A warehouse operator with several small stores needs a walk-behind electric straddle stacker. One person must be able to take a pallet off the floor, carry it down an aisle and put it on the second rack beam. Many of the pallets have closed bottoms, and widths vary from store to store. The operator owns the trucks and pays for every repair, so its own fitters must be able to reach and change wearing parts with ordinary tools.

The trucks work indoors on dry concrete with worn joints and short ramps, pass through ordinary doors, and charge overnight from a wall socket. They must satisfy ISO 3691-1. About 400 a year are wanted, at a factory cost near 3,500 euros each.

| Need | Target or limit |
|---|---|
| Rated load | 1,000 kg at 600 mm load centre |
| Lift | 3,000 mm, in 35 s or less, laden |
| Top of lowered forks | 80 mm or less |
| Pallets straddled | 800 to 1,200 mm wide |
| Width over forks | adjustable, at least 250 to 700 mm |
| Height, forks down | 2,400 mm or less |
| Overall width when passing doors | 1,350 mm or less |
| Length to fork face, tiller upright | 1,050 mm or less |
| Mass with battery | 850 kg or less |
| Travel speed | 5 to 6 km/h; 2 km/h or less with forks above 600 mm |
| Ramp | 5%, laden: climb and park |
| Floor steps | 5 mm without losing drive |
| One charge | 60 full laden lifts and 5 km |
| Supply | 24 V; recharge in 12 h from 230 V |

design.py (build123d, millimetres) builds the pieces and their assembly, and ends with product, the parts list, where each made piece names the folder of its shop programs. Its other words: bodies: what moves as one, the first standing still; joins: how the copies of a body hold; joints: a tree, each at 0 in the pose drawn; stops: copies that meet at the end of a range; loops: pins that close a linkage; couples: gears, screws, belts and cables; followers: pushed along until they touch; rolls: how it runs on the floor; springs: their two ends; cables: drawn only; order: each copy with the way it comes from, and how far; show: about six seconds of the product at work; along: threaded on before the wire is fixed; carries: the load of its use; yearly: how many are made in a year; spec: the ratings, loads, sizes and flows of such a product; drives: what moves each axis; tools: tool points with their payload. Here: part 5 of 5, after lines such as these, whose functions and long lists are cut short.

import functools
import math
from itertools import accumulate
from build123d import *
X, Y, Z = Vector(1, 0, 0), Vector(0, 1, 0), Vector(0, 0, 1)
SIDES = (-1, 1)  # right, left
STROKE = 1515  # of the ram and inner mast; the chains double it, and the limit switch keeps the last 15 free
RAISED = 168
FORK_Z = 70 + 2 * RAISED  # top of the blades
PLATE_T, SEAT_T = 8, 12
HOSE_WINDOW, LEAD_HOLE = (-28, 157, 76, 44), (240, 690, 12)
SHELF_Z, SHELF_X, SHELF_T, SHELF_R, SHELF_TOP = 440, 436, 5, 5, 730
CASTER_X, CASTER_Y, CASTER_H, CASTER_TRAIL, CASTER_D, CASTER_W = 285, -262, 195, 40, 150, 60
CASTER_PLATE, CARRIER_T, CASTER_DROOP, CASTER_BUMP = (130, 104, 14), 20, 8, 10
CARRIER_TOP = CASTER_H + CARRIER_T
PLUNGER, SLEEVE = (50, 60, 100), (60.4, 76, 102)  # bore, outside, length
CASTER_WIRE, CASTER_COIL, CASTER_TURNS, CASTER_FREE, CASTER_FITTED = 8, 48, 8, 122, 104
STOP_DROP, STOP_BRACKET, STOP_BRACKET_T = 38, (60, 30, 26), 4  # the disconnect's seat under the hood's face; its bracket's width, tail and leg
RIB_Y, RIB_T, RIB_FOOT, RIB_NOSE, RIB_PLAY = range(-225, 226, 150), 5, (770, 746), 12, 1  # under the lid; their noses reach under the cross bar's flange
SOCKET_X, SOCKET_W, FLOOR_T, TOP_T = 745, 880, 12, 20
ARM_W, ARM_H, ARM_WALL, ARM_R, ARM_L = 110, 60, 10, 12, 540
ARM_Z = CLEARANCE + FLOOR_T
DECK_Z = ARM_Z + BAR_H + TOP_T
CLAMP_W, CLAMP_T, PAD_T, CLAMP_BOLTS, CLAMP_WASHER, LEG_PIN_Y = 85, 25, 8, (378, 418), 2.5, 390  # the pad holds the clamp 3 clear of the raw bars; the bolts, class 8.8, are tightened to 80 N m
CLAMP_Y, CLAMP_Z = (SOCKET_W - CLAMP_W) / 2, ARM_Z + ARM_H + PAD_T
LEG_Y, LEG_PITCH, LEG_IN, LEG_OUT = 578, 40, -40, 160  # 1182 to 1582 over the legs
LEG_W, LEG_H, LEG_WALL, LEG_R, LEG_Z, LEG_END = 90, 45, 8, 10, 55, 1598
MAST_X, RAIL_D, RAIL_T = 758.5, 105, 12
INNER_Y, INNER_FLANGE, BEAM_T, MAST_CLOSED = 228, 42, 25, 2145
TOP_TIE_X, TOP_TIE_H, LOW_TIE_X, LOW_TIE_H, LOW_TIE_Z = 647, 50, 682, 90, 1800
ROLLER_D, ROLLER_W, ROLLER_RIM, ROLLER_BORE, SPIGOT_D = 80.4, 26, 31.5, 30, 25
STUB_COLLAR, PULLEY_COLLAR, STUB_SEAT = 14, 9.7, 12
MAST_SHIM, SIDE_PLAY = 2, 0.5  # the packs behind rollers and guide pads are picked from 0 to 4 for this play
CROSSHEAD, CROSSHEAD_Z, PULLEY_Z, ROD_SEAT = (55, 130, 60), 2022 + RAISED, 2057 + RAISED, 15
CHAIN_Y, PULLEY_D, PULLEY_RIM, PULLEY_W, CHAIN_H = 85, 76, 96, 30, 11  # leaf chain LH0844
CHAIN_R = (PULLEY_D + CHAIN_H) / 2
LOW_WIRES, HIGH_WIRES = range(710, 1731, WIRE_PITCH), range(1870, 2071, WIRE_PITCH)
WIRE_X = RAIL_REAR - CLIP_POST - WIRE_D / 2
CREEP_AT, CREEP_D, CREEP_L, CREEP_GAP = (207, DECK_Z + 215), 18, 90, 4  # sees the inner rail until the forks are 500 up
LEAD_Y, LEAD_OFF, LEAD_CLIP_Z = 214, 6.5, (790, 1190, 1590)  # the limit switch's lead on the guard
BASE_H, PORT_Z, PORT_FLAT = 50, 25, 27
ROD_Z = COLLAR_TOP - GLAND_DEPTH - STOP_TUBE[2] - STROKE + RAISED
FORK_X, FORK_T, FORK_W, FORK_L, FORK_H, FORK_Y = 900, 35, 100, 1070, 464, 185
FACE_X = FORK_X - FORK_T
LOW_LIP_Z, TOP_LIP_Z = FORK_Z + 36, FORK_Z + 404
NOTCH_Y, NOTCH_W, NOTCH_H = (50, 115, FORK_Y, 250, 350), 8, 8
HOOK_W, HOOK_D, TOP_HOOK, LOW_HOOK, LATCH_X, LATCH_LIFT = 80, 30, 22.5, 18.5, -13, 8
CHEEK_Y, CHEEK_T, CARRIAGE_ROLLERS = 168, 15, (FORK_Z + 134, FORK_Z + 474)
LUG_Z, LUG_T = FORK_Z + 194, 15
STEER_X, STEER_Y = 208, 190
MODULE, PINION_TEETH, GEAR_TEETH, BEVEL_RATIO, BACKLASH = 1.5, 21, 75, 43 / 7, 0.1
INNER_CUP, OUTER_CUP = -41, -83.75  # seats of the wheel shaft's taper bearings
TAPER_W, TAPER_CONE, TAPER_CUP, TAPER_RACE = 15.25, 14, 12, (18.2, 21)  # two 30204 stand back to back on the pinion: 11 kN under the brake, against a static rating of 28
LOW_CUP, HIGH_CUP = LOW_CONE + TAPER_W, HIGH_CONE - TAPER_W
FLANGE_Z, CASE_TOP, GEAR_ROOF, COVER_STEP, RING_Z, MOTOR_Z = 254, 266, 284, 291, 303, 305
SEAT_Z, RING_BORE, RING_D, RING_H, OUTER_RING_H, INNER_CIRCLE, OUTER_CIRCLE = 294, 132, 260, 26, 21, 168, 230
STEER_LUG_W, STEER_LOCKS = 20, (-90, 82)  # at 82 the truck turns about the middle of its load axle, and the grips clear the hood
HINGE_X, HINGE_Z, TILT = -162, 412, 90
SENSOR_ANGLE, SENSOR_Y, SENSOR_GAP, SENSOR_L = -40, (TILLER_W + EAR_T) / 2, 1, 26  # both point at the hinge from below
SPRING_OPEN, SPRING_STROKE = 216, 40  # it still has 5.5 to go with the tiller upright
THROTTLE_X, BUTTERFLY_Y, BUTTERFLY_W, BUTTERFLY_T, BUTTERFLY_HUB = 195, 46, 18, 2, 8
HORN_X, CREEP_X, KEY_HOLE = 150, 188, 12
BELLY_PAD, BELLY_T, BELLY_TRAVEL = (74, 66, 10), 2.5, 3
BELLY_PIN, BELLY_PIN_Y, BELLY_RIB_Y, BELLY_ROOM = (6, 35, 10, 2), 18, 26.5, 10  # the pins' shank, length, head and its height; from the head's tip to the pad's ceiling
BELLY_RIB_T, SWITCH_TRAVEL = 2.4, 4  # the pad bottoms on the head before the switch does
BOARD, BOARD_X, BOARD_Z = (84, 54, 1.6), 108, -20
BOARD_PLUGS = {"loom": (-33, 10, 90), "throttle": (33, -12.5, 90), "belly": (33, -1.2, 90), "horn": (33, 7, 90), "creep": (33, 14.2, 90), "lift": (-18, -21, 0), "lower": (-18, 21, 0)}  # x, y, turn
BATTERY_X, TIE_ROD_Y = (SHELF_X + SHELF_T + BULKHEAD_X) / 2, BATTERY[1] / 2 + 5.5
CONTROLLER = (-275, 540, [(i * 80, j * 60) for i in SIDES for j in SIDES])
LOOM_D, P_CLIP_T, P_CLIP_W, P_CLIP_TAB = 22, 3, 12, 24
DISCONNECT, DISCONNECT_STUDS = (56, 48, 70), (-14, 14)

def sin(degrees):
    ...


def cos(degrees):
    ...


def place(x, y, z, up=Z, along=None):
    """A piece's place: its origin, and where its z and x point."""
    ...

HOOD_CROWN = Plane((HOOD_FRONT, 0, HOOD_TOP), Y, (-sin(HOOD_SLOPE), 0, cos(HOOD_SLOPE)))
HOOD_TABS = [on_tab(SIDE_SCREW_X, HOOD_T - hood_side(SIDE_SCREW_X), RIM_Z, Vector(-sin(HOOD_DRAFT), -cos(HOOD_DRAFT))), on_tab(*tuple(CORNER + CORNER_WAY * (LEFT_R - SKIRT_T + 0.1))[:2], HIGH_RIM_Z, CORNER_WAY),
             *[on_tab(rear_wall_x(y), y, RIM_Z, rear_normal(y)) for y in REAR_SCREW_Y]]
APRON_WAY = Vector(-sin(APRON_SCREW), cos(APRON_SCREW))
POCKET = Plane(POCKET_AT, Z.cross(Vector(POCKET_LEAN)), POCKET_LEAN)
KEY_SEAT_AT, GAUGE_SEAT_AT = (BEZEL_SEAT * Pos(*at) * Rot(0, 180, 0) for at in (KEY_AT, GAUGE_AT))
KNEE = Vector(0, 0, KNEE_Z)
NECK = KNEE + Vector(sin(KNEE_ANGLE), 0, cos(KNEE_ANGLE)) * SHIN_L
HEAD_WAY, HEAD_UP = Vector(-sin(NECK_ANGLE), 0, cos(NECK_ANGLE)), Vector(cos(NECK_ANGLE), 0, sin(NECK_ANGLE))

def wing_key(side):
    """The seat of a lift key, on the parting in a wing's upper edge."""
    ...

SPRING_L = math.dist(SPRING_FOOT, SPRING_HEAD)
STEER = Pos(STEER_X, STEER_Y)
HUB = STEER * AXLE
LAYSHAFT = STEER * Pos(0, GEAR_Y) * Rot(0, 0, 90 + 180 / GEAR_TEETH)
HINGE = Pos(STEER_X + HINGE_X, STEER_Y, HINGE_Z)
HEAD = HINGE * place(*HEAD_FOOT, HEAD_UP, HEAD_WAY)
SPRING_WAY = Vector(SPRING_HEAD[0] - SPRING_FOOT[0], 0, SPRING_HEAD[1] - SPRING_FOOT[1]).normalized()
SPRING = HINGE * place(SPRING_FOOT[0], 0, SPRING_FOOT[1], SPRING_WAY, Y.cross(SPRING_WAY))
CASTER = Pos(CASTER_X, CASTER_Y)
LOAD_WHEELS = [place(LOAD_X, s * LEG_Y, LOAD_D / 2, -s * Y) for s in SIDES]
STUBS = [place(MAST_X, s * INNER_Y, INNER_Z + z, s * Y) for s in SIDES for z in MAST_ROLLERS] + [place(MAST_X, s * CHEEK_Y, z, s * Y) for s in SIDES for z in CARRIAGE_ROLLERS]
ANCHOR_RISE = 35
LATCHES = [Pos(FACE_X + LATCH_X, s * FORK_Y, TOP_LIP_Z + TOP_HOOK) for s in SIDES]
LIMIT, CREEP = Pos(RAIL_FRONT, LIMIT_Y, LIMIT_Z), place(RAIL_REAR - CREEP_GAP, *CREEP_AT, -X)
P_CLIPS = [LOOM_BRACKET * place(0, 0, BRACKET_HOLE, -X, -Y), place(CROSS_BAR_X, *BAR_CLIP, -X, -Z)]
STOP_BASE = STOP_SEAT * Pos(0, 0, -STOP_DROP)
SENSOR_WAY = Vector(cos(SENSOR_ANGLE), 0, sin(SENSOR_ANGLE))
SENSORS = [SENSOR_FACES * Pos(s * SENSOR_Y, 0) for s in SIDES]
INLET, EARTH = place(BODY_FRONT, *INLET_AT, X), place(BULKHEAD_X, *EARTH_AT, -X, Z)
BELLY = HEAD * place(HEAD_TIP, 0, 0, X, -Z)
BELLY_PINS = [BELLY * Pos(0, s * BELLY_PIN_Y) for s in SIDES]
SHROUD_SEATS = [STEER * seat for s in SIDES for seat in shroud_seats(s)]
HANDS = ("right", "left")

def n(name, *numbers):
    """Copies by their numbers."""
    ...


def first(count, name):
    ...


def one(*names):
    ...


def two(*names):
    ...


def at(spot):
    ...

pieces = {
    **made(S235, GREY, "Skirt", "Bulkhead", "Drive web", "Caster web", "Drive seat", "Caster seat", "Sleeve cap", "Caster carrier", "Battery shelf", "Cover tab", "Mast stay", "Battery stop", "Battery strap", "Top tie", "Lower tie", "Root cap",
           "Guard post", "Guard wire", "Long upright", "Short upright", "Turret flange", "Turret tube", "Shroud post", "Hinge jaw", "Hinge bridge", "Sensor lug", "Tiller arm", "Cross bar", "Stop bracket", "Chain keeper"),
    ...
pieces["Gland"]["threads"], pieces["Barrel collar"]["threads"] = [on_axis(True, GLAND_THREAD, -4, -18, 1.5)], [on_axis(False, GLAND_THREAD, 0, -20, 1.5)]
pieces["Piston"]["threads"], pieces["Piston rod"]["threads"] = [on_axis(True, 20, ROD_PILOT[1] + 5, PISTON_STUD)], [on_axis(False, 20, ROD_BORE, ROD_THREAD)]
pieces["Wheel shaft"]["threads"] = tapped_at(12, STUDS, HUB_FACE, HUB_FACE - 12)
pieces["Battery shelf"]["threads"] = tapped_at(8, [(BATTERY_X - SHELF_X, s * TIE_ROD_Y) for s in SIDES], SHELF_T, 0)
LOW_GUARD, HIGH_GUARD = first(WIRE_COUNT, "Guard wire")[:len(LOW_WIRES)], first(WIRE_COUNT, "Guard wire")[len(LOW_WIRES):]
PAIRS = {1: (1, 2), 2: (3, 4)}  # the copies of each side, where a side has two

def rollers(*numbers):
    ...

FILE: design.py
bodies = {
    "chassis": one("Skirt"),
    "inner mast": two("Inner rail", "Foot bolt", "Pulley stub", "Pulley bearing inner", "Pulley circlip", "Chain keeper", "Keeper screw") + rollers(1, 2, 3, 4)
    + one("Top beam", "Foot tie", "Crosshead", "Crosshead post", "Rod screw", "Piston rod", "Stop tube", "Piston", "Piston seal", "Guide band"),
    "carriage": one("Upper bar", "Lower bar") + two("End post", "Face plate", "Carriage cheek", "Chain lug", "End stop", "End stop nut") + rollers(5, 6, 7, 8)
    + n("Chain anchor", 3, 4) + n("Anchor nut", 5, 6, 7, 8) + n("Anchor lock nut", 3, 4),
    **{f"roller {k}": n("Mast roller outer", k) for k in range(1, 9)},
    "caster carrier": one("Caster carrier", "Caster plunger", "Caster plate") + first(4, "Caster bolt") + two("Caster stop"),
    "caster": one("Caster fork"), "caster wheel": one("Caster wheel"),
    "steering": one("Gear case", "Gear cover", "Bearing cap", "Cap O-ring", "End plug", "Inner cup", "Outer cup", "Shaft seal", "Pinion seal", "Motor stator", "Brake body", "Encoder", "Inner slewing ring",
                    "Turret flange", "Turret tube", "Hinge bridge", "Tiller buffer", "Sensor lug", "Right shroud", "Left shroud", "Long spring pin", "Spring clip", "Loom bracket", "Loom clip", "Clip screw")
    + two("Oil plug", "Tiller sensor", "Tiller sensor nut", "Case dowel", "Pinion bearing outer", "Bore circlip", "Encoder screw", "Bracket screw", "Hinge jaw", "Hinge bush")
    + first(4, "Shroud post") + first(4, "Shroud screw") + first(4, "Case bolt") + first(6, "Cap screw") + first(4, "Motor bolt") + first(3, "Brake screw") + first(6, "Turret bolt"),
    "drive wheel": one("Wheel shaft", "Inner cone", "Outer cone", "Crown wheel", "Crown shim", "Cone shim", "Shaft retainer", "Retainer screw", "Drive wheel") + first(5, "Wheel stud") + first(5, "Wheel nut"),
    "layshaft": one("Bevel pinion", "Bearing spacer", "Spur gear", "Gear nut") + two("Pinion bearing inner", "Pinion shim"),
    "rotor": one("Motor rotor", "Motor pinion", "Brake disc"),
    "tiller": one("Tiller arm", "Short spring pin", "Front shell", "Rear shell", "Tiller board", "Throttle body", "Belly switch") + n("Spring clip", 2) + first(6, "Board screw") + first(6, "Head screw")
    + two("Tiller ear", "Hinge screw", "Neck bolt", "Neck nut", "Wide key", "Key nut", "Lift key", "Belly spring"),
    "spring tube": one("Gas spring tube"), "spring rod": one("Gas spring rod"),
    "throttle": one("Throttle shaft") + two("Butterfly"), "belly pad": one("Belly pad") + two("Belly pin"), "belly plunger": one("Belly plunger"),
    "stop knob": one("Stop knob", "Stop plunger"),
}
for k, hand in enumerate(HANDS, 1):
    bodies |= {
        f"{hand} pulley": n("Chain pulley", k) + n("Pulley bearing outer", k) + n("Hub circlip", k),
        f"{hand} fork": [f"{name}-{k}" for name in ("Fork", "Upper hook", "Lower hook", "Latch body")],
        f"{hand} latch": n("Latch pin", k),
        f"{hand} leg": [f"{name}-{k}" for name in ("Leg arm", "Leg bar", "Outer root", "Inner root", "Root cap", "Leg nose", "Load axle", "Axle shim", "Axle circlip")]
        + [f"{name}-{j}" for name in ("Wheel cheek", "Wheel spacer", "Wheel shim", "Wheel bearing inner") for j in PAIRS[k]],
        f"{hand} load wheel": n("Load wheel", k) + n("Wheel bearing outer", *PAIRS[k]),
        f"{hand} leg pin": n("Leg pin", k) + n("Pin ring", k),
    }


def joined(how, these, those):
    return [[a, b, how] for a in these for b in those]


def in_turn(how, these, those):
    return [[a, b, how] for a, b in zip(these, those)]


RAILS = one("Right rail", "Left rail")
joins = [
    *joined("weld", one("Skirt", "Bulkhead"), one("Drive web", "Caster web", "Drive seat", "Battery shelf")), *joined("weld", one("Skirt"), one("Bulkhead", "Caster seat") + n("Cover tab", 1, 2, 3, 4, 7)),
    *joined("weld", one("Drive web"), one("Drive seat", "Battery shelf")), *joined("weld", one("Caster web"), one("Caster seat", "Battery shelf")),
    *joined("weld", one("Cross bar"), one("Skirt", "Stop bracket")), *joined("glue", one("Battery lid"), first(len(RIB_Y), "Lid rib")),
    *joined("weld", one("Caster sleeve"), one("Caster seat", "Sleeve cap")), ["Caster plunger-1", "Caster carrier-1", "weld"], *joined("press", one("Outer slewing ring"), two("Ring dowel")),
    *joined("weld", one("Bulkhead"), n("Cover tab", 5, 6) + two("Mast stay") + one("Socket floor")), *joined("weld", two("Socket bar"), one("Socket floor", "Socket top")), *in_turn("weld", one("Leg stop") + two("Battery stop"), one("Socket floor", "Battery shelf", "Bulkhead")),
    *joined("weld", two("Mast stay"), one("Socket floor", "Socket bar", "Socket top")), *in_turn("weld", two("Mast stay"), RAILS), *joined("weld", RAILS, one("Socket top", "Top tie", "Lower tie")),
    ["Anchor block-1", "Lower tie-1", "weld"], *joined("weld", RAILS[:1], first(6, "Guard post")), *joined("weld", RAILS[1:], first(12, "Guard post")[6:]),
    *joined("weld", LOW_GUARD, first(4, "Long upright")), *joined("weld", HIGH_GUARD, first(4, "Short upright")),
    *joined("weld", one("Barrel"), one("Cylinder base", "Barrel collar")), ["Rod wiper-1", "Gland-1", "press"], ["Stop tube-1", "Piston-1", "rests"],
    ["Battery-1", "Battery shelf-1", "rests"],  # its strap also clamps it down, between stops that leave 1.5 for its case's tolerance
    *in_turn("clamp", first(3, "Lead clip"), [LOW_GUARD[LOW_WIRES.index(z)] for z in LEAD_CLIP_Z]),
    ["Oil tank-1", "Valve block-1", "press"], ["Tank clamp-1", "Oil tank-1", "clamp"],
    *joined("weld", two("Inner rail"), one("Top beam")), *joined("weld", one("Crosshead post"), one("Top beam", "Crosshead")), *joined("weld", one("Crosshead"), two("Pulley stub")),
    *in_turn("press", two("Pulley bearing outer"), two("Chain pulley")),
    *joined("weld", one("Upper bar", "Lower bar"), two("End post", "Face plate", "Carriage cheek")), *in_turn("weld", two("Face plate") * 2 + two("Carriage cheek"), two("Carriage cheek") + two("Chain lug") * 2),
    *in_turn("weld", first(8, "Roller stub"), n("Inner rail", 1, 1, 2, 2) + n("Carriage cheek", 1, 1, 2, 2)), *in_turn("press", first(8, "Mast roller inner"), first(8, "Roller stub")),
    *in_turn("weld", two("Fork") * 2, two("Upper hook", "Lower hook")), *in_turn("weld", two("Leg clamp"), two("Clamp pad")),
    *in_turn("weld", two("Leg arm") * 3, two("Leg bar", "Outer root", "Inner root")), *in_turn("weld", two("Leg bar") * 2, two("Outer root", "Inner root")), *in_turn("weld", two("Root cap") * 2, two("Outer root", "Inner root")),
    *in_turn("weld", first(4, "Wheel cheek") * 2, n("Leg bar", 1, 1, 2, 2) + n("Leg nose", 1, 1, 2, 2)), *in_turn("press", first(4, "Wheel bearing outer"), n("Load wheel", 1, 1, 2, 2)),
    *joined("press", one("Gear case"), one("Inner cup", "Shaft seal", "Pinion seal") + two("Pinion bearing outer", "Case dowel")), *joined("press", one("Bearing cap"), one("Outer cup", "End plug")),
    ["Wheel shaft-1", "Inner cone-1", "press"], *joined("press", one("Bevel pinion"), two("Pinion bearing inner")), *joined("press", one("Motor rotor"), one("Motor pinion", "Brake disc")),
    *joined("weld", one("Turret tube"), one("Turret flange") + two("Hinge jaw") + first(4, "Shroud post")), *joined("weld", one("Hinge bridge", "Sensor lug", "Turret flange"), two("Hinge jaw")), *in_turn("press", two("Hinge bush"), two("Hinge jaw")),
    *joined("weld", one("Tiller arm"), two("Tiller ear")), *joined("press", one("Throttle shaft"), two("Butterfly")), *joined("press", one("Belly pad"), two("Belly pin")),
]


def joint(name, kind, on, spot, axis, span=None, moves=None, **words):
    return {"name": name, "type": kind, "on": on, "moves": moves or name, "at": at(spot), "axis": at(axis), **({"range": list(span)} if span else {}), **words}


LIFT = (-RAISED, STROKE - RAISED)
FORK_SHIFT = (NOTCH_Y[0] - FORK_Y, NOTCH_Y[-1] - FORK_Y)
SPRING_EYE, SPRING_SPARE = SPRING * Pos(0, 0, SPRING_L), round(SPRING_OPEN - SPRING_L, 1)
joints = [
    joint("lift", "slide", "chassis", (MAST_X, 0, ROD_Z), Z, LIFT, "inner mast"),
    joint("carriage", "slide", "inner mast", (MAST_X, 0, CARRIAGE_ROLLERS[0]), Z, LIFT),
    *[joint(f"roller {k}", "hinge", "inner mast" if k < 5 else "carriage", stub * Pos(0, 0, STUB_COLLAR + MAST_SHIM + ROLLER_W / 2), Y) for k, stub in enumerate(STUBS, 1)],
    joint("steering", "hinge", "chassis", (STEER_X, STEER_Y, SEAT_Z + SEAT_T + OUTER_RING_H / 2), Z, STEER_LOCKS, holds_by="hand"),
    joint("traction", "hinge", "steering", HUB * Pos(0, 0, INNER_CUP), Y, moves="drive wheel"),
    joint("layshaft", "hinge", "steering", LAYSHAFT * Pos(0, 0, HIGH_CUP + TAPER_CUP / 2), Z),
    joint("rotor", "hinge", "steering", STEER * Pos(0, 0, MOTOR_Z), Z),
    joint("tiller", "hinge", "steering", HINGE, -Y, (0, TILT), holds_by="hand"),  # the gas spring lifts it back when let go
    joint("spring tube", "hinge", "tiller", SPRING_EYE, Y, (-10, 10)),
    joint("spring rod", "slide", "spring tube", SPRING * Pos(0, 0, SPRING_L - 70), SPRING_WAY, (-SPRING_SPARE, SPRING_STROKE - SPRING_SPARE)),
    joint("throttle", "hinge", "tiller", HEAD * Pos(THROTTLE_X), Y, (-25, 25), holds_by="hand"),  # a spring in the bought unit centres it
    joint("belly pad", "slide", "tiller", BELLY, -HEAD_WAY, (0, BELLY_TRAVEL)),
    joint("belly plunger", "slide", "tiller", BELLY, -HEAD_WAY, (0, SWITCH_TRAVEL)),
    joint("stop knob", "slide", "chassis", STOP_BASE, -HOOD_CROWN.z_dir, (0, 5), holds_by=one("Stop switch", "Stop plunger")),  # the key and the push buttons have no joints
    joint("caster carrier", "slide", "chassis", CASTER * Pos(0, 0, CARRIER_TOP + PLUNGER[2] / 2), Z, (-CASTER_DROOP, CASTER_BUMP)),
    joint("caster", "hinge", "caster carrier", CASTER * Pos(0, 0, CASTER_H - 22), Z),
    joint("caster wheel", "hinge", "caster", CASTER * Pos(CASTER_TRAIL, 0, CASTER_D / 2), Y),
]
stops = [
    {"joint": "lift", "at": LIFT[0], "between": one("Inner rail", "Socket top")}, {"joint": "lift", "at": LIFT[1], "between": one("Stop tube", "Gland")},
    *[{"joint": "steering", "at": lock, "between": ["Turret flange-1", f"Steering stop-{k}"]} for k, lock in enumerate(STEER_LOCKS, 1)],
    {"joint": "caster carrier", "at": -CASTER_DROOP, "between": one("Caster stop", "Caster seat")}, {"joint": "caster carrier", "at": CASTER_BUMP, "between": one("Caster carrier", "Caster seat")},
    {"joint": "belly pad", "at": 0, "between": one("Belly pin", "Rear shell")}, {"joint": "belly pad", "at": BELLY_TRAVEL, "between": one("Belly pad", "Rear shell")},
    {"joint": "tiller", "at": 0, "between": one("Tiller arm", "Tiller buffer")}, {"joint": "tiller", "at": TILT, "between": one("Tiller ear", "Hinge bridge")},
]

for k, (hand, s) in enumerate(zip(HANDS, SIDES), 1):
    joints += [
        joint(f"{hand} pulley", "hinge", "inner mast", (MAST_X, s * CHAIN_Y, PULLEY_Z), Y),
        joint(f"{hand} fork", "slide", "carriage", (FACE_X, s * FORK_Y, TOP_LIP_Z), s * Y, FORK_SHIFT, after={f"{hand} latch": LATCH_LIFT}, holds_by=[f"Latch pin-{k}", "Upper bar-1"]),
        joint(f"{hand} latch", "slide", f"{hand} fork", LATCHES[k - 1], Z, (0, LATCH_LIFT), holds_by=[f"Latch pin-{k}", f"Latch body-{k}"]),
        joint(f"{hand} leg pin", "slide", "chassis", (SOCKET_X, s * LEG_PIN_Y, CLAMP_Z), Z, (0, 100), loose=True),
        # The four clamp bolts are slackened too before a leg slides
        joint(f"{hand} leg", "slide", "chassis", (SOCKET_X, s * CLAMP_Y, ARM_Z + ARM_H / 2), s * Y, (LEG_IN, LEG_OUT), after={f"{hand} leg pin": 100}, holds_by=[f"Clamp pad-{k}", f"Leg arm-{k}"], comes_out=True),
        joint(f"{hand} load wheel", "hinge", f"{hand} leg", LOAD_WHEELS[k - 1], Y),
    ]
    stops += [{"joint": f"{hand} fork", "at": FORK_SHIFT[0], "between": [f"Upper hook-{k}", "Upper bar-1"]}, {"joint": f"{hand} fork", "at": FORK_SHIFT[1], "between": [f"Fork-{k}", f"End stop-{k}"]},
              {"joint": f"{hand} leg", "at": LEG_IN, "between": [f"Leg arm-{k}", "Leg stop-1"]}]

springs = [
    {"copy": "Caster spring-1", "from": ["caster carrier", at(CASTER * Pos(0, 0, CARRIER_TOP))], "to": ["chassis", at(CASTER * Pos(0, 0, CARRIER_TOP + CASTER_FITTED))]},
    *[{"copy": f"Belly spring-{k}", "from": ["tiller", at(pin)], "to": ["belly pad", at(pin * Pos(0, 0, BELLY_ROOM))]} for k, pin in enumerate(BELLY_PINS, 1)],
]
SPUR_RATIO = GEAR_TEETH / PINION_TEETH
couples = [
    {"follows": "carriage", "drive": "lift", "ratio": 1, "cable": True},  # through the two leaf chains
    {"follows": "layshaft", "drive": "traction", "ratio": BEVEL_RATIO, "between": one("Bevel pinion", "Crown wheel"), "unit": True},
    {"follows": "rotor", "drive": "layshaft", "ratio": -SPUR_RATIO, "between": one("Motor pinion", "Spur gear")},
]
# Traction: 3.8 N m rated and 11.4 peak, through 21.9:1 at 92%; the brake gives 351 N m, 16% of the laden weight. Lift: 50 bore at 130 bar working, 160 bar relief.
drives = [
    {"joint": "traction", "by": one("Motor stator", "Motor rotor"), "rated": 77, "peak": 230, "speed": 820, "brake": True},
    {"joint": "lift", "by": one("Barrel", "Piston"), "rated": 25500, "peak": 31400, "speed": 55, "brake": True},  # it has no brake: the check and lowering valves hold it
]


def cable(d, finish, *runs):
    """Runs of (body, points); it passes each point along the arc through that point and its neighbours."""
    way = [(body, Vector(at(point))) for body, *points in runs for point in points]
    steps = [(b - a) / (b - a).length ** 2 for (_, a), (_, b) in zip(way, way[1:])]
    return {"d": d, "finish": finish, "through": [[body, at(point), at((before + after).normalized())] for (body, point), before, after in zip(way, steps[:1] + steps, steps + steps[-1:])]}


def chain(y):
    """One half of a leaf chain LH0844, its plates drawn as a round strand."""
    head = ANCHOR_RISE + 30
    bow = [["inner mast", [MAST_X - CHAIN_R * cos(a), y, PULLEY_Z + CHAIN_R * sin(a)], [sin(a), 0, cos(a)]] for a in range(0, 181, 45)]
    return {"d": CHAIN_H, "finish": "blackened steel", "through": [["chassis", [MAST_X - CHAIN_R, y, LOW_TIE_Z + head], at(Z)], *bow, ["carriage", [MAST_X + CHAIN_R, y, LUG_Z + head], at(-Z)]]}


def on(origin, *points):
    return [origin * Pos(*point) for point in points]


def signal(k):
    """The last points of a lead to pin k of the controller's signal plug."""
    y = CONTROLLER[0] + 60 - 10 * k
    return (340, y + 45, 512), (SHELF_X - 58, y, 500)


def board_plug(name):
    """The last points of a lead to a plug of the tiller board."""
    x, y, _ = BOARD_PLUGS[name]
    return [(BOARD_X + x, y, BOARD_Z + BOARD[2] + rise) for rise in (14, 2)]


LOW_CLIP, HIGH_CLIP = (Vector(at(clip * Pos(P_CLIP_TAB, 0, LOOM_D / 2 + P_CLIP_T))) for clip in P_CLIPS)
# The loom rises out of the clip on the brake, almost on the steering axis, and swings round to the clip on the cross bar: 570 free, so that full lock twists it 158 degrees a metre.
# Its cables are of the kind made for torsion, 180 degrees a metre
LOOP = [LOW_CLIP - Z * P_CLIP_W / 2, LOW_CLIP + Z * P_CLIP_W / 2, Vector(235, 206, 691), Vector(259, 245, 709), Vector(304, 275, 710), Vector(356, 262, 712), Vector(380, 212, 713), Vector(376, 130, 716), Vector(358, 10, 724),
        HIGH_CLIP + Y * P_CLIP_W / 2, HIGH_CLIP - Y * P_CLIP_W / 2, Vector(348, -144, 712), Vector(342, -178, 668)]


def over_drive(u, v):
    """A lead's runs through both clips; it keeps its place in the bundle."""
    ways = [Z, Z, *(b - a for a, b in zip(LOOP[1:-5], LOOP[3:-3])), -Y, -Y, LOOP[-1] - LOOP[-3], LOOP[-1] - LOOP[-2]]
    points, across = [], X
    for point, way in zip(LOOP, ways):
        across = (across - way.normalized() * across.dot(way.normalized())).normalized()
        points.append(place(*point, way, across) * Pos(u, v))
    return ("steering", *points[:2]), ("chassis", *points[2:])


def hood_lead(seat, spot, k):
    """From the key or the gauge through a hanging loop to the hood's plug: 530 long, so that the hood comes 350 back before the plug is parted."""
    loop = [(358, -48, 595), (348, -10, 560), (328, 22, 510), (326, 48, 470), (352, 68, 460), (374, 54, 492), (372, 15, 560), (378, -28, 620), (398, -42, 648), (419, -57, 658), (427, -73, 660)]
    return "chassis", *on(seat, spot, (*spot[:2], spot[2] - 12)), *[(x, y, z + 5 * k) for x, y, z in loop]


BLACK, LIVE, PHASE = "black rubber", "#c02020 rubber", "#e07818 rubber"
DISCONNECT_IN, DISCONNECT_OUT = (STOP_BASE * Pos(x, 0, -STOP_BRACKET_T - DISCONNECT[2] - 15) for x in DISCONNECT_STUDS)
# Rails: 24 V from the battery through its plug and the red disconnect switch (250 A), which so cuts both motors and every coil, and lets the brake fall in.
# Behind it the line contactor (250 A) feeds both the 150 A fuse and the controller, and the 175 A fuse, start contactor and pump motor (all 25 mm2): the key, too, stops a pump whose own contactor has welded.
# From the disconnect a 10 A fuse and the key switch feed the controller's key input; the key's two leads and the gauge's go through the hood's plug, and nothing else ties the hood.
# The charger's 15 A (4 mm2) go through a 25 A fuse of their own to the battery's side of the disconnect: it charges with the red button in, and feeds nothing behind it.
# The controller drives the traction motor (U, V, W, 16 mm2, 150 A peak), the brake (1.25 A), both contactors (1 A each), the lowering valve (1 A) and the horn (1.5 A), and reads the encoder (5 V),
# both tiller sensors, the limit switch, and the creep sensor, without whose signal it allows 1.5 km/h. The tiller board makes its own 5 V, reads throttle, belly switch and keys, and reports by CAN
# through the tiller loom; the truck drives only while the throttle's track and its neutral switch agree, and the belly switch's two contacts differ.
# Both tiller sensors are made only in the drive zone, each on an input of its own: the brake is lifted only while both are made, and a difference between them is held as a fault.
# 230 V, 2 A comes in through the fused inlet (T4A) to the charger, with the earth on a screw of its own in the bulkhead; the charger blocks travel meanwhile.
# Thin leads carry two or more cores each, and their plugs are not drawn
cables = [
    *[chain(s * CHAIN_Y + j * CHAIN_H / 2) for s in SIDES for j in SIDES],
    cable(14, BLACK, ("chassis", (426, -32, 296), (445, -32, 292), (488, -32, 262), (545, -30, 192), (610, -26, 157), (650, -20, 157), (707.5, 0, 157))),  # pressure hose
    cable(6, BLACK, ("chassis", (MAST_X, 48, 1918), (MAST_X, 48, 1850), (MAST_X, 48, 1000), (MAST_X, 48, 260), (725, 42, 185), (670, 12, 160), (630, -4, 160), (520, -8, 205), (410, -10, 235))),  # drain
    *[cable(9, colour, ("chassis", (BATTERY_X - 55, s * 200, 701), (481, s * 195, 716), (476, s * 160, 745), (464, s * 105, 750), (446, s * 52, 757), (429, s * 19, 741), (424, s * 11, 725))) for s, colour in zip(SIDES, (LIVE, BLACK))],
    cable(9, LIVE, ("chassis", (424, -11, 625), (414, -20, 614), (386, -70, 602), (372, -170, 616), (360, -255, 618), (351, -295, 631), DISCONNECT_IN)),
    cable(9, LIVE, ("chassis", DISCONNECT_OUT, (351, -266, 651), (364, -232, 663), (381, -205, 687))),
    cable(9, LIVE, ("chassis", (381, -175, 687), (378, -150, 630), (395, -125, 577))),
    cable(6, LIVE, ("chassis", (381, -205, 687), (370, -180, 705), (378, -110, 680), (388, -72, 630), (395, -65, 577))),  # to the control fuse
    cable(9, LIVE, ("chassis", (395, -125, 533), (378, -150, 545), (364, -195, 570), (369, -227, 580))),
    cable(9, BLACK, ("chassis", (424, 11, 625), (412, 10, 590), (362, -40, 555), (352, -190, 555), (369, -251, 580))),
    cable(9, LIVE, ("chassis", (395, -65, 533), (386, -82, 531), (368, -124, 518), (360, -141, 493))),
    cable(9, LIVE, ("chassis", (340, -141, 493), (338, -133, 506), (332, -98, 524), (325, -57, 515))),
    cable(9, BLACK, ("chassis", (375, -57, 515), (390, -15, 532), (415, 12, 580), (424, 14, 625))),
    cable(6, LIVE, ("chassis", (405, 168, 600), (398, 135, 602), (403, 99, 620))),  # charger
    cable(6, LIVE, ("chassis", (403, 71, 620), (398, 45, 604), (404, 8, 600), (424, -11, 625))),  # from its fuse to the battery's plug
    cable(6, BLACK, ("chassis", (405, 168, 585), (412, 110, 592), (422, 45, 598), (424, 17, 625))),
    cable(4, BLACK, ("chassis", (405, 168, 575), (375, 110, 560), (345, -80, 535), *signal(12))),  # drive inhibit
    cable(7, BLACK, ("chassis", INLET * Pos(0, 3, -32), (520, 345, 390), (425, 342, 415), (408, 335, 480), (408, 330, 535))),  # mains
    cable(3, "#a8c020 rubber", ("chassis", INLET * Pos(0, 7, -32), (596, 335, 410), (612, 310, 425), EARTH * Pos(18, 0, 2))),  # earth
    *[cable(8, PHASE, ("steering", *on(STEER, (63, j * 15, 495), (73, j * 12 - 6, 528), (70, j * 10 - 12, 574), (45, j * 8 - 6, 598))), *over_drive(*spot), ("chassis", (338, -226 - 10 * j, 612 + 6 * j), (369, -299 - 24 * j, 580)))
      for j, spot in zip((-1, 0, 1), ((2.4, -6.5), (7, 0), (2.4, 6.5)))],
    cable(5, BLACK, ("steering", *on(STEER, (14, -40, 571), (12, -26, 600))), *over_drive(-4.5, -6.2), ("chassis", *signal(0))),  # brake
    cable(5, BLACK, ("steering", *on(STEER, (10, 0, 593))), *over_drive(-1, 0), ("chassis", *signal(1))),  # encoder
    cable(6, BLACK, ("tiller", *on(HEAD, *board_plug("loom")[::-1], (55, 12, 4), (0, 12, 0)), *on(HINGE, NECK + Vector(-8, 12, -8), NECK + Vector(-24, 12, -68), KNEE + Vector(14, 13, 60), KNEE + Vector(-7, 13.5, 0), (-10, 13.5, 188), (4, 13.5, 100), (8, 12, 30))),
          ("steering", *on(HINGE, (22, 12, -8), (60, 10, -4), (84, 8, 40), (91, 8, 100)), *on(STEER, (-69, 8, 572), (-50, 6, 597), (-12, 0, 607))), *over_drive(-8, 0), ("chassis", *signal(2))),  # tiller loom
    *[cable(4, BLACK, ("steering", sensor * Pos(0, 0, SENSOR_L), *on(HINGE, (63, s * 25, -49), (80, s * 24, -42), (88, s * 23, -22), (87, s * 21, 20), (88, s * 17, 55), (92, s * 15, 100)), *on(STEER, (-67, s * 16, 572), (-48, s * 13, 598), (-10, 6 + 3 * s, 610))), *over_drive(*spot), ("chassis", *signal(pin)))
      for sensor, s, spot, pin in zip(SENSORS, SIDES, ((-7.3, 5.2), (-4, 7.5)), (3, 11))],  # tiller sensors
    cable(4, LIVE, ("chassis", (395, -95, 577), (392, -116, 604), (404, -143, 634), (420, -137, 650), (427, -121, 655))),  # from the control fuse to the hood's plug
    cable(4, LIVE, hood_lead(KEY_SEAT_AT, (0, -5, -40), -1)), cable(4, LIVE, hood_lead(KEY_SEAT_AT, (0, 5, -40), 0)), cable(4, BLACK, hood_lead(GAUGE_SEAT_AT, (0, 0, -30), 1)),
    *[cable(4, colour, ("chassis", (427, -121, z), (422, -138, z), (395, -146, z - 12), (350, -150, z - 70), *signal(pin))) for colour, z, pin in ((LIVE, 660, 4), (BLACK, 665, 5))],  # key and gauge
    cable(4, BLACK, ("chassis", (405, 70, 520), (380, 40, 522), (345, -80, 520), *signal(6))),  # horn
    cable(4, BLACK, ("chassis", (275, -57, 316), (274, -70, 356), (280, -130, 440), (305, -180, 500), *signal(7))),  # lowering valve
    cable(4, BLACK, ("chassis", (350, -157, 460), (345, -180, 472), *signal(8))),  # pump contactor's coil
    cable(4, BLACK, ("chassis", (391, -190, 652), (360, -200, 630), (338, -230, 560), *signal(9))),  # line contactor's coil
    cable(5, BLACK, ("chassis", CREEP * Pos(0, 0, CREEP_L), (560, 205, 352), (440, 180, 400), (392, 130, 480), (372, 40, 515), (345, -85, 525), *signal(13))),  # creep sensor
    cable(5, BLACK, ("chassis", *on(LIMIT, (6, 38, 0), (5, 52, 0), (-10, 63, 0), (-90, 62, -15), (-115, 53, -18), (-121, 20, -26), (-119, -12, -39)), *[(WIRE_X - LEAD_OFF, LEAD_Y, z) for z in (*LEAD_CLIP_Z[::-1], 765)],
                     (690, 228, 715), *[(x, *LEAD_HOLE[:2]) for x in (675, 660, 640, 628)], (608, 238, 698), (560, 230, 722),
                     (480, 190, 728), (440, 150, 740), (410, 115, 716), (380, 50, 660), (340, -60, 570), (340, -150, 540), *signal(10))),  # limit switch
    # In the head: throttle, belly switch, horn and creep keys, lift and lower keys
    *[cable(2.5, BLACK, ("tiller", *on(HEAD, *points, *board_plug(name)))) for name, points in {
        "throttle": [(181, -5, 4), (166, -9, 4)], "belly": [(216, 0, 8), (208, 0, 19), (184, -2, 18.5), (162, -5, 8)], "horn": [(HORN_X, 0, 21), (148, 1, 12)],
        "creep": [(CREEP_X, 0, -21), (187, 8, -18.5), (180, 16, -14), (164, 15, -2)],
        **{name: [tuple(wing_key(s).offset(-14).origin), (100, s * 50, 1), (92, s * 36, 2)] for name, s in zip(("lift", "lower"), SIDES)}}.items()],
]


def put(copies, *moves, **words):
    """Moves from its place outward."""
    if len(moves) == 1:
        words |= {"from": at(moves[0].normalized()), "travel": round(moves[0].length)}
    elif moves:
        words["path"] = [at(move) for move in moves]
    return {"put": [copies] if isinstance(copies, str) else copies, **words}


def group(name, *steps):
    return {"group": name, "steps": list(steps)}


def stretched(copies):
    return put(copies, in_place="opened")


def roller_steps(numbers, s):
    return [put(n("Roller shim", *numbers), s * Y * 40), *[put(n("Mast roller inner", k) + n("Mast roller outer", k), s * Y * 60) for k in numbers]]


def leg_steps(k, s):
    pair, out = PAIRS[k], s * Y
    bearing = lambda j: n("Wheel bearing inner", j) + n("Wheel bearing outer", j)
    return [
        group(f"load wheel {k}", put(n("Load wheel", k)), put(bearing(pair[0]), out * 30), put(bearing(pair[1]), -out * 30), put(n("Wheel spacer", pair[0]), out * 20), put(n("Wheel spacer", pair[1]), -out * 20),
              put(n("Wheel shim", pair[0]), out * 20), put(n("Wheel shim", pair[1]), -out * 20)),
        group(f"leg {k}", put(n("Leg arm", k)), put(n("Leg bar", k), X * 50), put(n("Outer root", k), out * 30), put(n("Inner root", k), Z * 120), put(n("Root cap", k), (Z - X) * 150),
              put(n("Wheel cheek", *pair), Z * 120), put(n("Leg nose", k), Z * 60), put(f"@load wheel {k}", -Z * 120), put(n("Load axle", k), out * 130), put(n("Axle shim", k), -out * 20), stretched(n("Axle circlip", k))),
        put(f"@leg {k}", out * 420),
        group(f"clamp {k}", put(n("Leg clamp", k)), put(n("Clamp pad", k), -Z * 20)), put(f"@clamp {k}", Z * 60, out * 500),
        *[put(first(8, name)[4 * k - 4:4 * k], Z * 60, out * 500) for name in ("Clamp washer", "Clamp bolt")],
        group(f"leg pin {k}", put(n("Leg pin", k)), stretched(n("Pin ring", k))), put(f"@leg pin {k}", Z * 100, out * 500),
    ]


def fork_steps(k, s):
    return [group(f"fork {k}", put(n("Fork", k)), put(n("Upper hook", k) + n("Lower hook", k), -X * 50)), put(f"@fork {k}", s * Y * 600), put(n("Latch body", k) + n("Latch pin", k), Z * 100, X * 200)]


UP, REAR, FORE, DOWN = Z * 2400, -X * 900, X * 1300, -Z * 700
order = [
    # Chassis and outer mast, welded in a fixture. Every weldment is welded and coated before parts go on; welds and parts stand in one list here
    put(one("Bulkhead")), put(one("Drive web", "Caster web"), REAR), put(one("Drive seat", "Caster seat"), REAR), put(one("Skirt"), REAR), put(one("Caster sleeve"), Z * 600), put(one("Sleeve cap"), Z * 600),
    put(one("Battery shelf"), Z * 400), put(two("Battery stop"), Z * 400), put(first(7, "Cover tab"), Z * 600), put(one("Cross bar"), Z * 400), put(one("Stop bracket"), REAR),
    put(one("Socket floor"), X * 100), put(two("Socket bar") + one("Leg stop"), Z * 800), put(one("Socket top"), Z * 800), put(two("Mast stay"), Z * 800), put(RAILS, X * 200),
    put(one("Top tie", "Lower tie"), REAR), put(one("Anchor block"), X * 200), put(first(12, "Guard post"), -X * 20, Y * 700),
    # Cylinder
    group("ram", put(one("Piston")), stretched(one("Piston seal")), put(one("Guide band"), -Z * 50), put(one("Piston rod"), Z * 40), put(one("Stop tube"), Z * 1800)),
    group("gland", put(one("Gland")), stretched(one("Gland O-ring")), put(one("Rod wiper"), Z * 20)),
    group("cylinder", put(one("Barrel")), put(one("Cylinder base"), -Z * 30), put(one("Barrel collar"), Z * 30), put("@ram", Z * 1700), put("@gland", Z * 320), put(one("Drain elbow"), Y * 30), put(one("Hose adapter"), -X * 30)),
    put("@cylinder", Z * 30, X * 200), put(one("Base screw"), X * 200),
    # Carriage and inner mast
    *[group(f"anchor {k}", put(n("Chain anchor", k)), put(n("Anchor nut", 2 * k - 1), -Z * 80)) for k in range(1, 5)],
    group("carriage", put(one("Lower bar")), put(two("End post", "Face plate"), Z * 30), put(one("Upper bar"), Z * 30), put(two("Carriage cheek"), -X * 150), put(two("Chain lug"), -X * 200),
          put(n("Roller stub", 5, 6), -Y * 320), put(n("Roller stub", 7, 8), Y * 320), *roller_steps((5, 6), -1), *roller_steps((7, 8), 1), put("@anchor 3", Z * 400), put("@anchor 4", Z * 400),
          put(n("Anchor nut", 6, 8), -Z * 200), put(n("Anchor lock nut", 3, 4), -Z * 200)),
    *[group(f"pulley {k}", put(n("Chain pulley", k)), put(n("Pulley bearing inner", k) + n("Pulley bearing outer", k), s * Y * 40), put(n("Hub circlip", k), s * Y * 20)) for k, s in enumerate(SIDES, 1)],
    group("inner mast", put(two("Inner rail")), put(one("Top beam"), Z * 30), put(one("Crosshead post"), X * 100), put(one("Crosshead"), X * 100), put(two("Pulley stub")[:1], -Y * 20, X * 100), put(two("Pulley stub")[1:], Y * 20, X * 100),
          put(n("Roller stub", 1, 2), -Y * 30), put(n("Roller stub", 3, 4), Y * 30), *roller_steps((1, 2), -1), *roller_steps((3, 4), 1),
          put("@pulley 1", -Y * 45, X * 150), put("@pulley 2", Y * 45, X * 150), put(n("Pulley circlip", 1), -Y * 20, X * 150), put(n("Pulley circlip", 2), Y * 20, X * 150), put("@carriage", DOWN),
          put(one("Foot tie"), X * 100), put(two("Foot bolt"), X * 100)),
    put("@inner mast", UP), put(one("Rod screw"), X * 200), put(two("Guide pad"), Z * 300), put(two("Guide shim"), Z * 300), put(n("Guide screw", 1, 2), -Y * 200), put(n("Guide screw", 3, 4), Y * 200),
    put(two("Inner strap nut"), Z * 70, REAR), put(one("Cylinder strap"), X * 300), put(two("Strap nut"), REAR),
    put("@anchor 1", Z * 100, REAR), put("@anchor 2", Z * 100, REAR), put(n("Anchor nut", 2, 4), -Z * 80, REAR), put(two("Anchor lock nut"), -Z * 80, REAR),
    put(two("Chain keeper"), X * 150), *[put(n("Keeper screw", k), s * Y * 20, X * 150) for k, s in enumerate(SIDES, 1)],
    put(one("Limit switch"), X * 300), put(two("Limit screw"), X * 300), put(one("Creep sensor"), -X * 380, UP), put(one("Sensor nut"), -X * 280, UP),
    group("low guard", put(first(4, "Long upright")), put(LOW_GUARD, -X * 20)), group("high guard", put(first(4, "Short upright")), put(HIGH_GUARD, -X * 20)),
    put("@low guard", -X * 25, Y * 800), put("@high guard", REAR), put(first(12, "Guard clip"), -X * 10, Y * 700), put(first(12, "Guard screw"), -X * 25, Y * 700),
    stretched(first(3, "Lead clip")), put(one("Cable gland"), X * 12, Y * 20, Z * 60, -X * 150, UP),
    put(one("Mains inlet"), X * 40, Y * 200), put(two("Inlet screw"), X * 15, Y * 200), put(one("Earth lug"), REAR), put(one("Earth screw"), REAR),
    *leg_steps(1, -1), *leg_steps(2, 1), *fork_steps(1, -1), *fork_steps(2, 1), put(two("End stop"), FORE), put(two("End stop nut"), -X * 30, Z * 1700),
    # Caster, power pack and electrics
    group("caster", put(one("Caster carrier")), put(one("Caster plunger"), Z * 30), put(one("Caster plate", "Caster fork", "Caster wheel"), -Z * 30), put(first(4, "Caster bolt"), Z * 120),
          put(one("Caster spring"), Z * 120), put(one("Spring plate"), Z * 30)),
    group("adjuster", put(one("Caster adjuster")), put(one("Adjuster nut"), -Z * 50)), put("@caster", -Z * 400), put(two("Caster stop"), Z * 300, REAR), put("@adjuster", Z * 200, REAR),
    group("power pack", put(one("Oil tank")), put(one("Tank clamp"), Z * 30), put(one("Valve block", "Pump motor", "Lowering valve"), Z * 200), put(first(4, "Pack screw"), Z * 260), put(n("Hose adapter", 2), X * 40)),
    put("@power pack", -X * 30, Z * 210, REAR), put(two("Pack bolt"), -Y * 40, Z * 100, -X * 150, UP),
    put(one("Stop switch", "Stop plunger"), -HOOD_CROWN.z_dir * 45, REAR), put(n("Panel nut", 3), HOOD_CROWN.z_dir * 300),
    put(one("Heat plate", "Charger", "Contactor", "Fuse block", "Battery plug", "Horn", "Charger fuse", "Hood plug"), REAR), put(one("Controller"), REAR),
    put(first(4, "Controller screw") + first(13, "Unit screw") + two("Plug screw"), REAR),
    # Drive
    group("wheel shaft", put(one("Wheel shaft")), put(first(5, "Wheel stud"), Y * 50)),
    group("layshaft", put(one("Bevel pinion")), put(one("Pinion shim"), Z * 120), put(one("Pinion bearing inner"), Z * 120)),
    group("cap", put(one("Bearing cap")), put(one("Outer cup"), -Y * 60), put(two("Oil plug"), -Y * 30), stretched(one("Cap O-ring"))),
    group("motor", put(one("Gear cover")), put(one("Motor stator", "Motor rotor"), Z * 60), put(first(4, "Motor bolt"), -Z * 60), put(one("Motor pinion"), -Z * 40),
          put(one("Brake body", "Brake disc"), Z * 80), put(first(3, "Brake screw"), Z * 80), put(one("Encoder"), Z * 40), put(two("Encoder screw"), Z * 40)),
    # The seal is pressed home in the open case; the shaft follows through it into its cone, which a sleeve backs from the cap's side.
    group("drive", put(one("Gear case")), put(one("Inner cup"), Y * 160), put(one("Inner cone"), Y * 160), put(one("Shaft seal"), Y * 160), put("@wheel shaft", Y * 220),
          put(one("Crown shim"), -Y * 120), put(one("Crown wheel"), -Y * 120), put(one("Cone shim"), -Y * 120), put("@layshaft", Z * 120),
          *[put(copy, Z * 120) for copy in one("Pinion bearing outer", "Bore circlip", "Pinion seal", "Bearing spacer")],
          *[put(n(name, 2), Z * 70) for name in ("Pinion shim", "Bore circlip", "Pinion bearing outer", "Pinion bearing inner")],
          put("@cap", -Y * 80), put(first(6, "Cap screw"), -Y * 60), put(one("Outer cone"), -Y * 80), put(one("Shaft retainer"), -Y * 60), put(one("Retainer screw"), -Y * 80), put(one("End plug"), -Y * 40),
          put(one("Spur gear"), Z * 50), put(one("Gear nut"), Z * 30), put(two("Case dowel"), Z * 50), put("@motor", Z * 50), put(first(4, "Case bolt"), Z * 360), put(one("Drive wheel"), Y * 160), put(first(5, "Wheel nut"), Y * 100)),
    group("ring", put(one("Inner slewing ring", "Outer slewing ring")), put(two("Ring dowel"), -Z * 40)),
    put("@ring", UP), put(first(8, "Ring screw") + two("Steering stop"), UP), put("@drive", DOWN),
    group("turret", put(one("Turret flange")), put(one("Turret tube"), Z * 20), put(first(4, "Shroud post"), Z * 100), put(two("Hinge jaw"), -X * 60), put(one("Hinge bridge"), Z * 60), put(one("Sensor lug"), -Z * 60),
          put(one("Tiller buffer"), -X * 80), put(two("Tiller sensor"), -SENSOR_WAY * 25, -X * 100), put(two("Tiller sensor nut"), SENSOR_WAY * 12, -Z * 60),
          put(n("Hinge bush", 1), Y * 20, -X * 60), put(n("Hinge bush", 2), -Y * 20, -X * 60)),
    put("@turret", UP), put(first(6, "Turret bolt"), UP),
    put(one("Loom bracket"), UP), put(two("Bracket screw"), UP), put(n("Loom clip", 1), UP), put(n("Clip screw", 1), REAR),
    put(n("Loom clip", 2), REAR), put(n("Clip screw", 2), REAR),
    # Battery and covers
    put(one("Battery"), UP), put(two("Tie rod"), UP), put(n("Tie nut", 3, 4), -Z * 16, REAR), put(one("Battery strap"), UP), put(two("Tie nut"), UP),
    group("hood", put(one("Hood")), put(one("Key bezel"), -POCKET.z_dir * 300), put(one("Key switch", "Key"), -POCKET.z_dir * 300), put(one("Battery gauge"), -POCKET.z_dir * 300), put(one("Panel nut", "Gauge nut"), POCKET.z_dir * 120),
          put(one("Stop collar"), HOOD_CROWN.z_dir * 60), put(n("Panel nut", 2), -HOOD_CROWN.z_dir * 30, X * 150)),
    # In service the knob is unscrewed, and the hood is drawn back along the lowered tiller, unplugged, and lifted off it through the apron's gap.
    put(one("Apron"), REAR), put(n("Cover screw", 7), APRON_WAY * 400), put("@hood", REAR), *[put(n("Cover screw", k), Plane(tab).z_dir * 400) for k, tab in enumerate(HOOD_TABS, 1)],
    put(one("Stop knob"), HOOD_CROWN.z_dir * 300), put(one("Data plate"), -Y * 300), put(first(4, "Data screw"), -Y * 300),
    # The lid is laid on a little forward of its place, and pushed back until its ribs' noses are under the cross bar.
    group("lid", put(one("Battery lid")), put(first(len(RIB_Y), "Lid rib"), -Z * 100)), put("@lid", X * (RIB_NOSE + 2) + Z * RIB_PLAY, Z * 150, REAR), put(n("Cover screw", 5, 6), X * 30, UP),
    # Tiller
    group("throttle", put(one("Throttle body", "Throttle shaft")), put(n("Butterfly", 1), Y * 30), put(n("Butterfly", 2), -Y * 30)),
    group("rear shell", put(one("Rear shell")), put(n("Wide key", 2), -HEAD_UP * 40), put(n("Key nut", 2), HEAD_UP * 60), put(one("Tiller board"), HEAD_UP * 80), put(one("Belly switch", "Belly plunger"), HEAD_UP * 50),
          put(two("Lift key", "Belly pin"), HEAD_UP * 50), put("@throttle", HEAD_UP * 80), put(first(6, "Board screw"), HEAD_UP * 80)),
    group("front shell", put(one("Front shell")), put(one("Wide key"), HEAD_UP * 40), put(one("Key nut"), -HEAD_UP * 60)),
    group("tiller", put(one("Tiller arm")), put(two("Tiller ear"), -Z * 80), put(one("Gas spring tube", "Gas spring rod"), -SPRING_WAY * 260), put(one("Short spring pin"), -Y * 60), put(n("Spring clip", 2), -X * 60),
          put("@rear shell", -HEAD_UP * 80), put("@front shell", HEAD_UP * 80), put(two("Neck nut"), HEAD_UP * 60), put(first(6, "Head screw") + two("Neck bolt"), -HEAD_UP * 100),
          put(two("Belly spring"), HEAD_WAY * 60), put(one("Belly pad"), HEAD_WAY * 60)),
    put("@tiller", REAR), put(n("Hinge screw", 1), -Y * 900), put(n("Hinge screw", 2), Y * 500), put(one("Long spring pin"), -Y * 900), put(n("Spring clip", 1), -X * 200),
    put(one("Right shroud"), -Y * 56, REAR), put(one("Left shroud"), Y * 56, REAR), *[put(n("Shroud screw", k), Plane(seat).z_dir * 14, Y * aside, REAR) for k, (seat, aside) in enumerate(zip(SHROUD_SEATS, (-48, -20, 48, 20)), 1)],
]

product = {
    "name": "Walk-behind straddle stacker, 1000 kg, 3000 mm",
    "yearly": 400,
    "pieces": pieces, "bodies": bodies, "joins": joins, "joints": joints, "stops": stops, "springs": springs, "couples": couples, "drives": drives, "cables": cables, "order": order,
    "loops": [{"between": ["spring rod", "steering"], "at": at(SPRING), "axis": at(Y)}],
    "followers": [{"joint": "belly plunger", "between": one("Belly plunger", "Belly pad"), "toward": -1}],
    "rolls": {"along": at(X), "wheels": [["traction", "Drive wheel-1"], ["caster wheel", "Caster wheel-1"], ["right load wheel", "Load wheel-1"], ["left load wheel", "Load wheel-2"]], "driven_by": "traction"},
    "tools": [{"on": "Fork-1", "at": [FORK_X + 600, 0, FORK_Z], "payload_kg": 1000}],  # the load centre, between the blades
    "carries": [{"on": two("Fork"), "newtons": 9810}],
    "show": [
        {"move": {"tiller": 45, "lift": 70 - RAISED}, "seconds": 0.8},
        {"move": {"throttle": 20, "traction": 280}, "seconds": 1.2},
        {"move": {"throttle": 0, "lift": LIFT[1]}, "seconds": 2},
        {"move": {"lift": 0}, "seconds": 1.2},
        {"move": {"throttle": -20, "traction": 0}, "seconds": 0.8},
        {"move": {"throttle": 0, "steering": 60}, "seconds": 0.6},
        {"move": {"steering": 0, "tiller": 0}, "seconds": 0.6},
    ],
    "spec": {"grams": 735000, "size": [None, 2 * LEG_Y + LEG_W + 2 * PLATE_T, MAST_CLOSED + RAISED], "volts": 24, "watts": 3400,
             "loads": [{"in": "Barrel-1", "bar": 160}, {"joint": "tiller", "newtons": 250}],
             "flows": [{"of": "hydraulic oil", "bar": 160, "in": [MAST_X - PORT_FLAT - 22, 0, DECK_Z + PORT_Z], "out": [MAST_X, 0, DECK_Z + BASE_H + 20], "bore": 6}]},
}
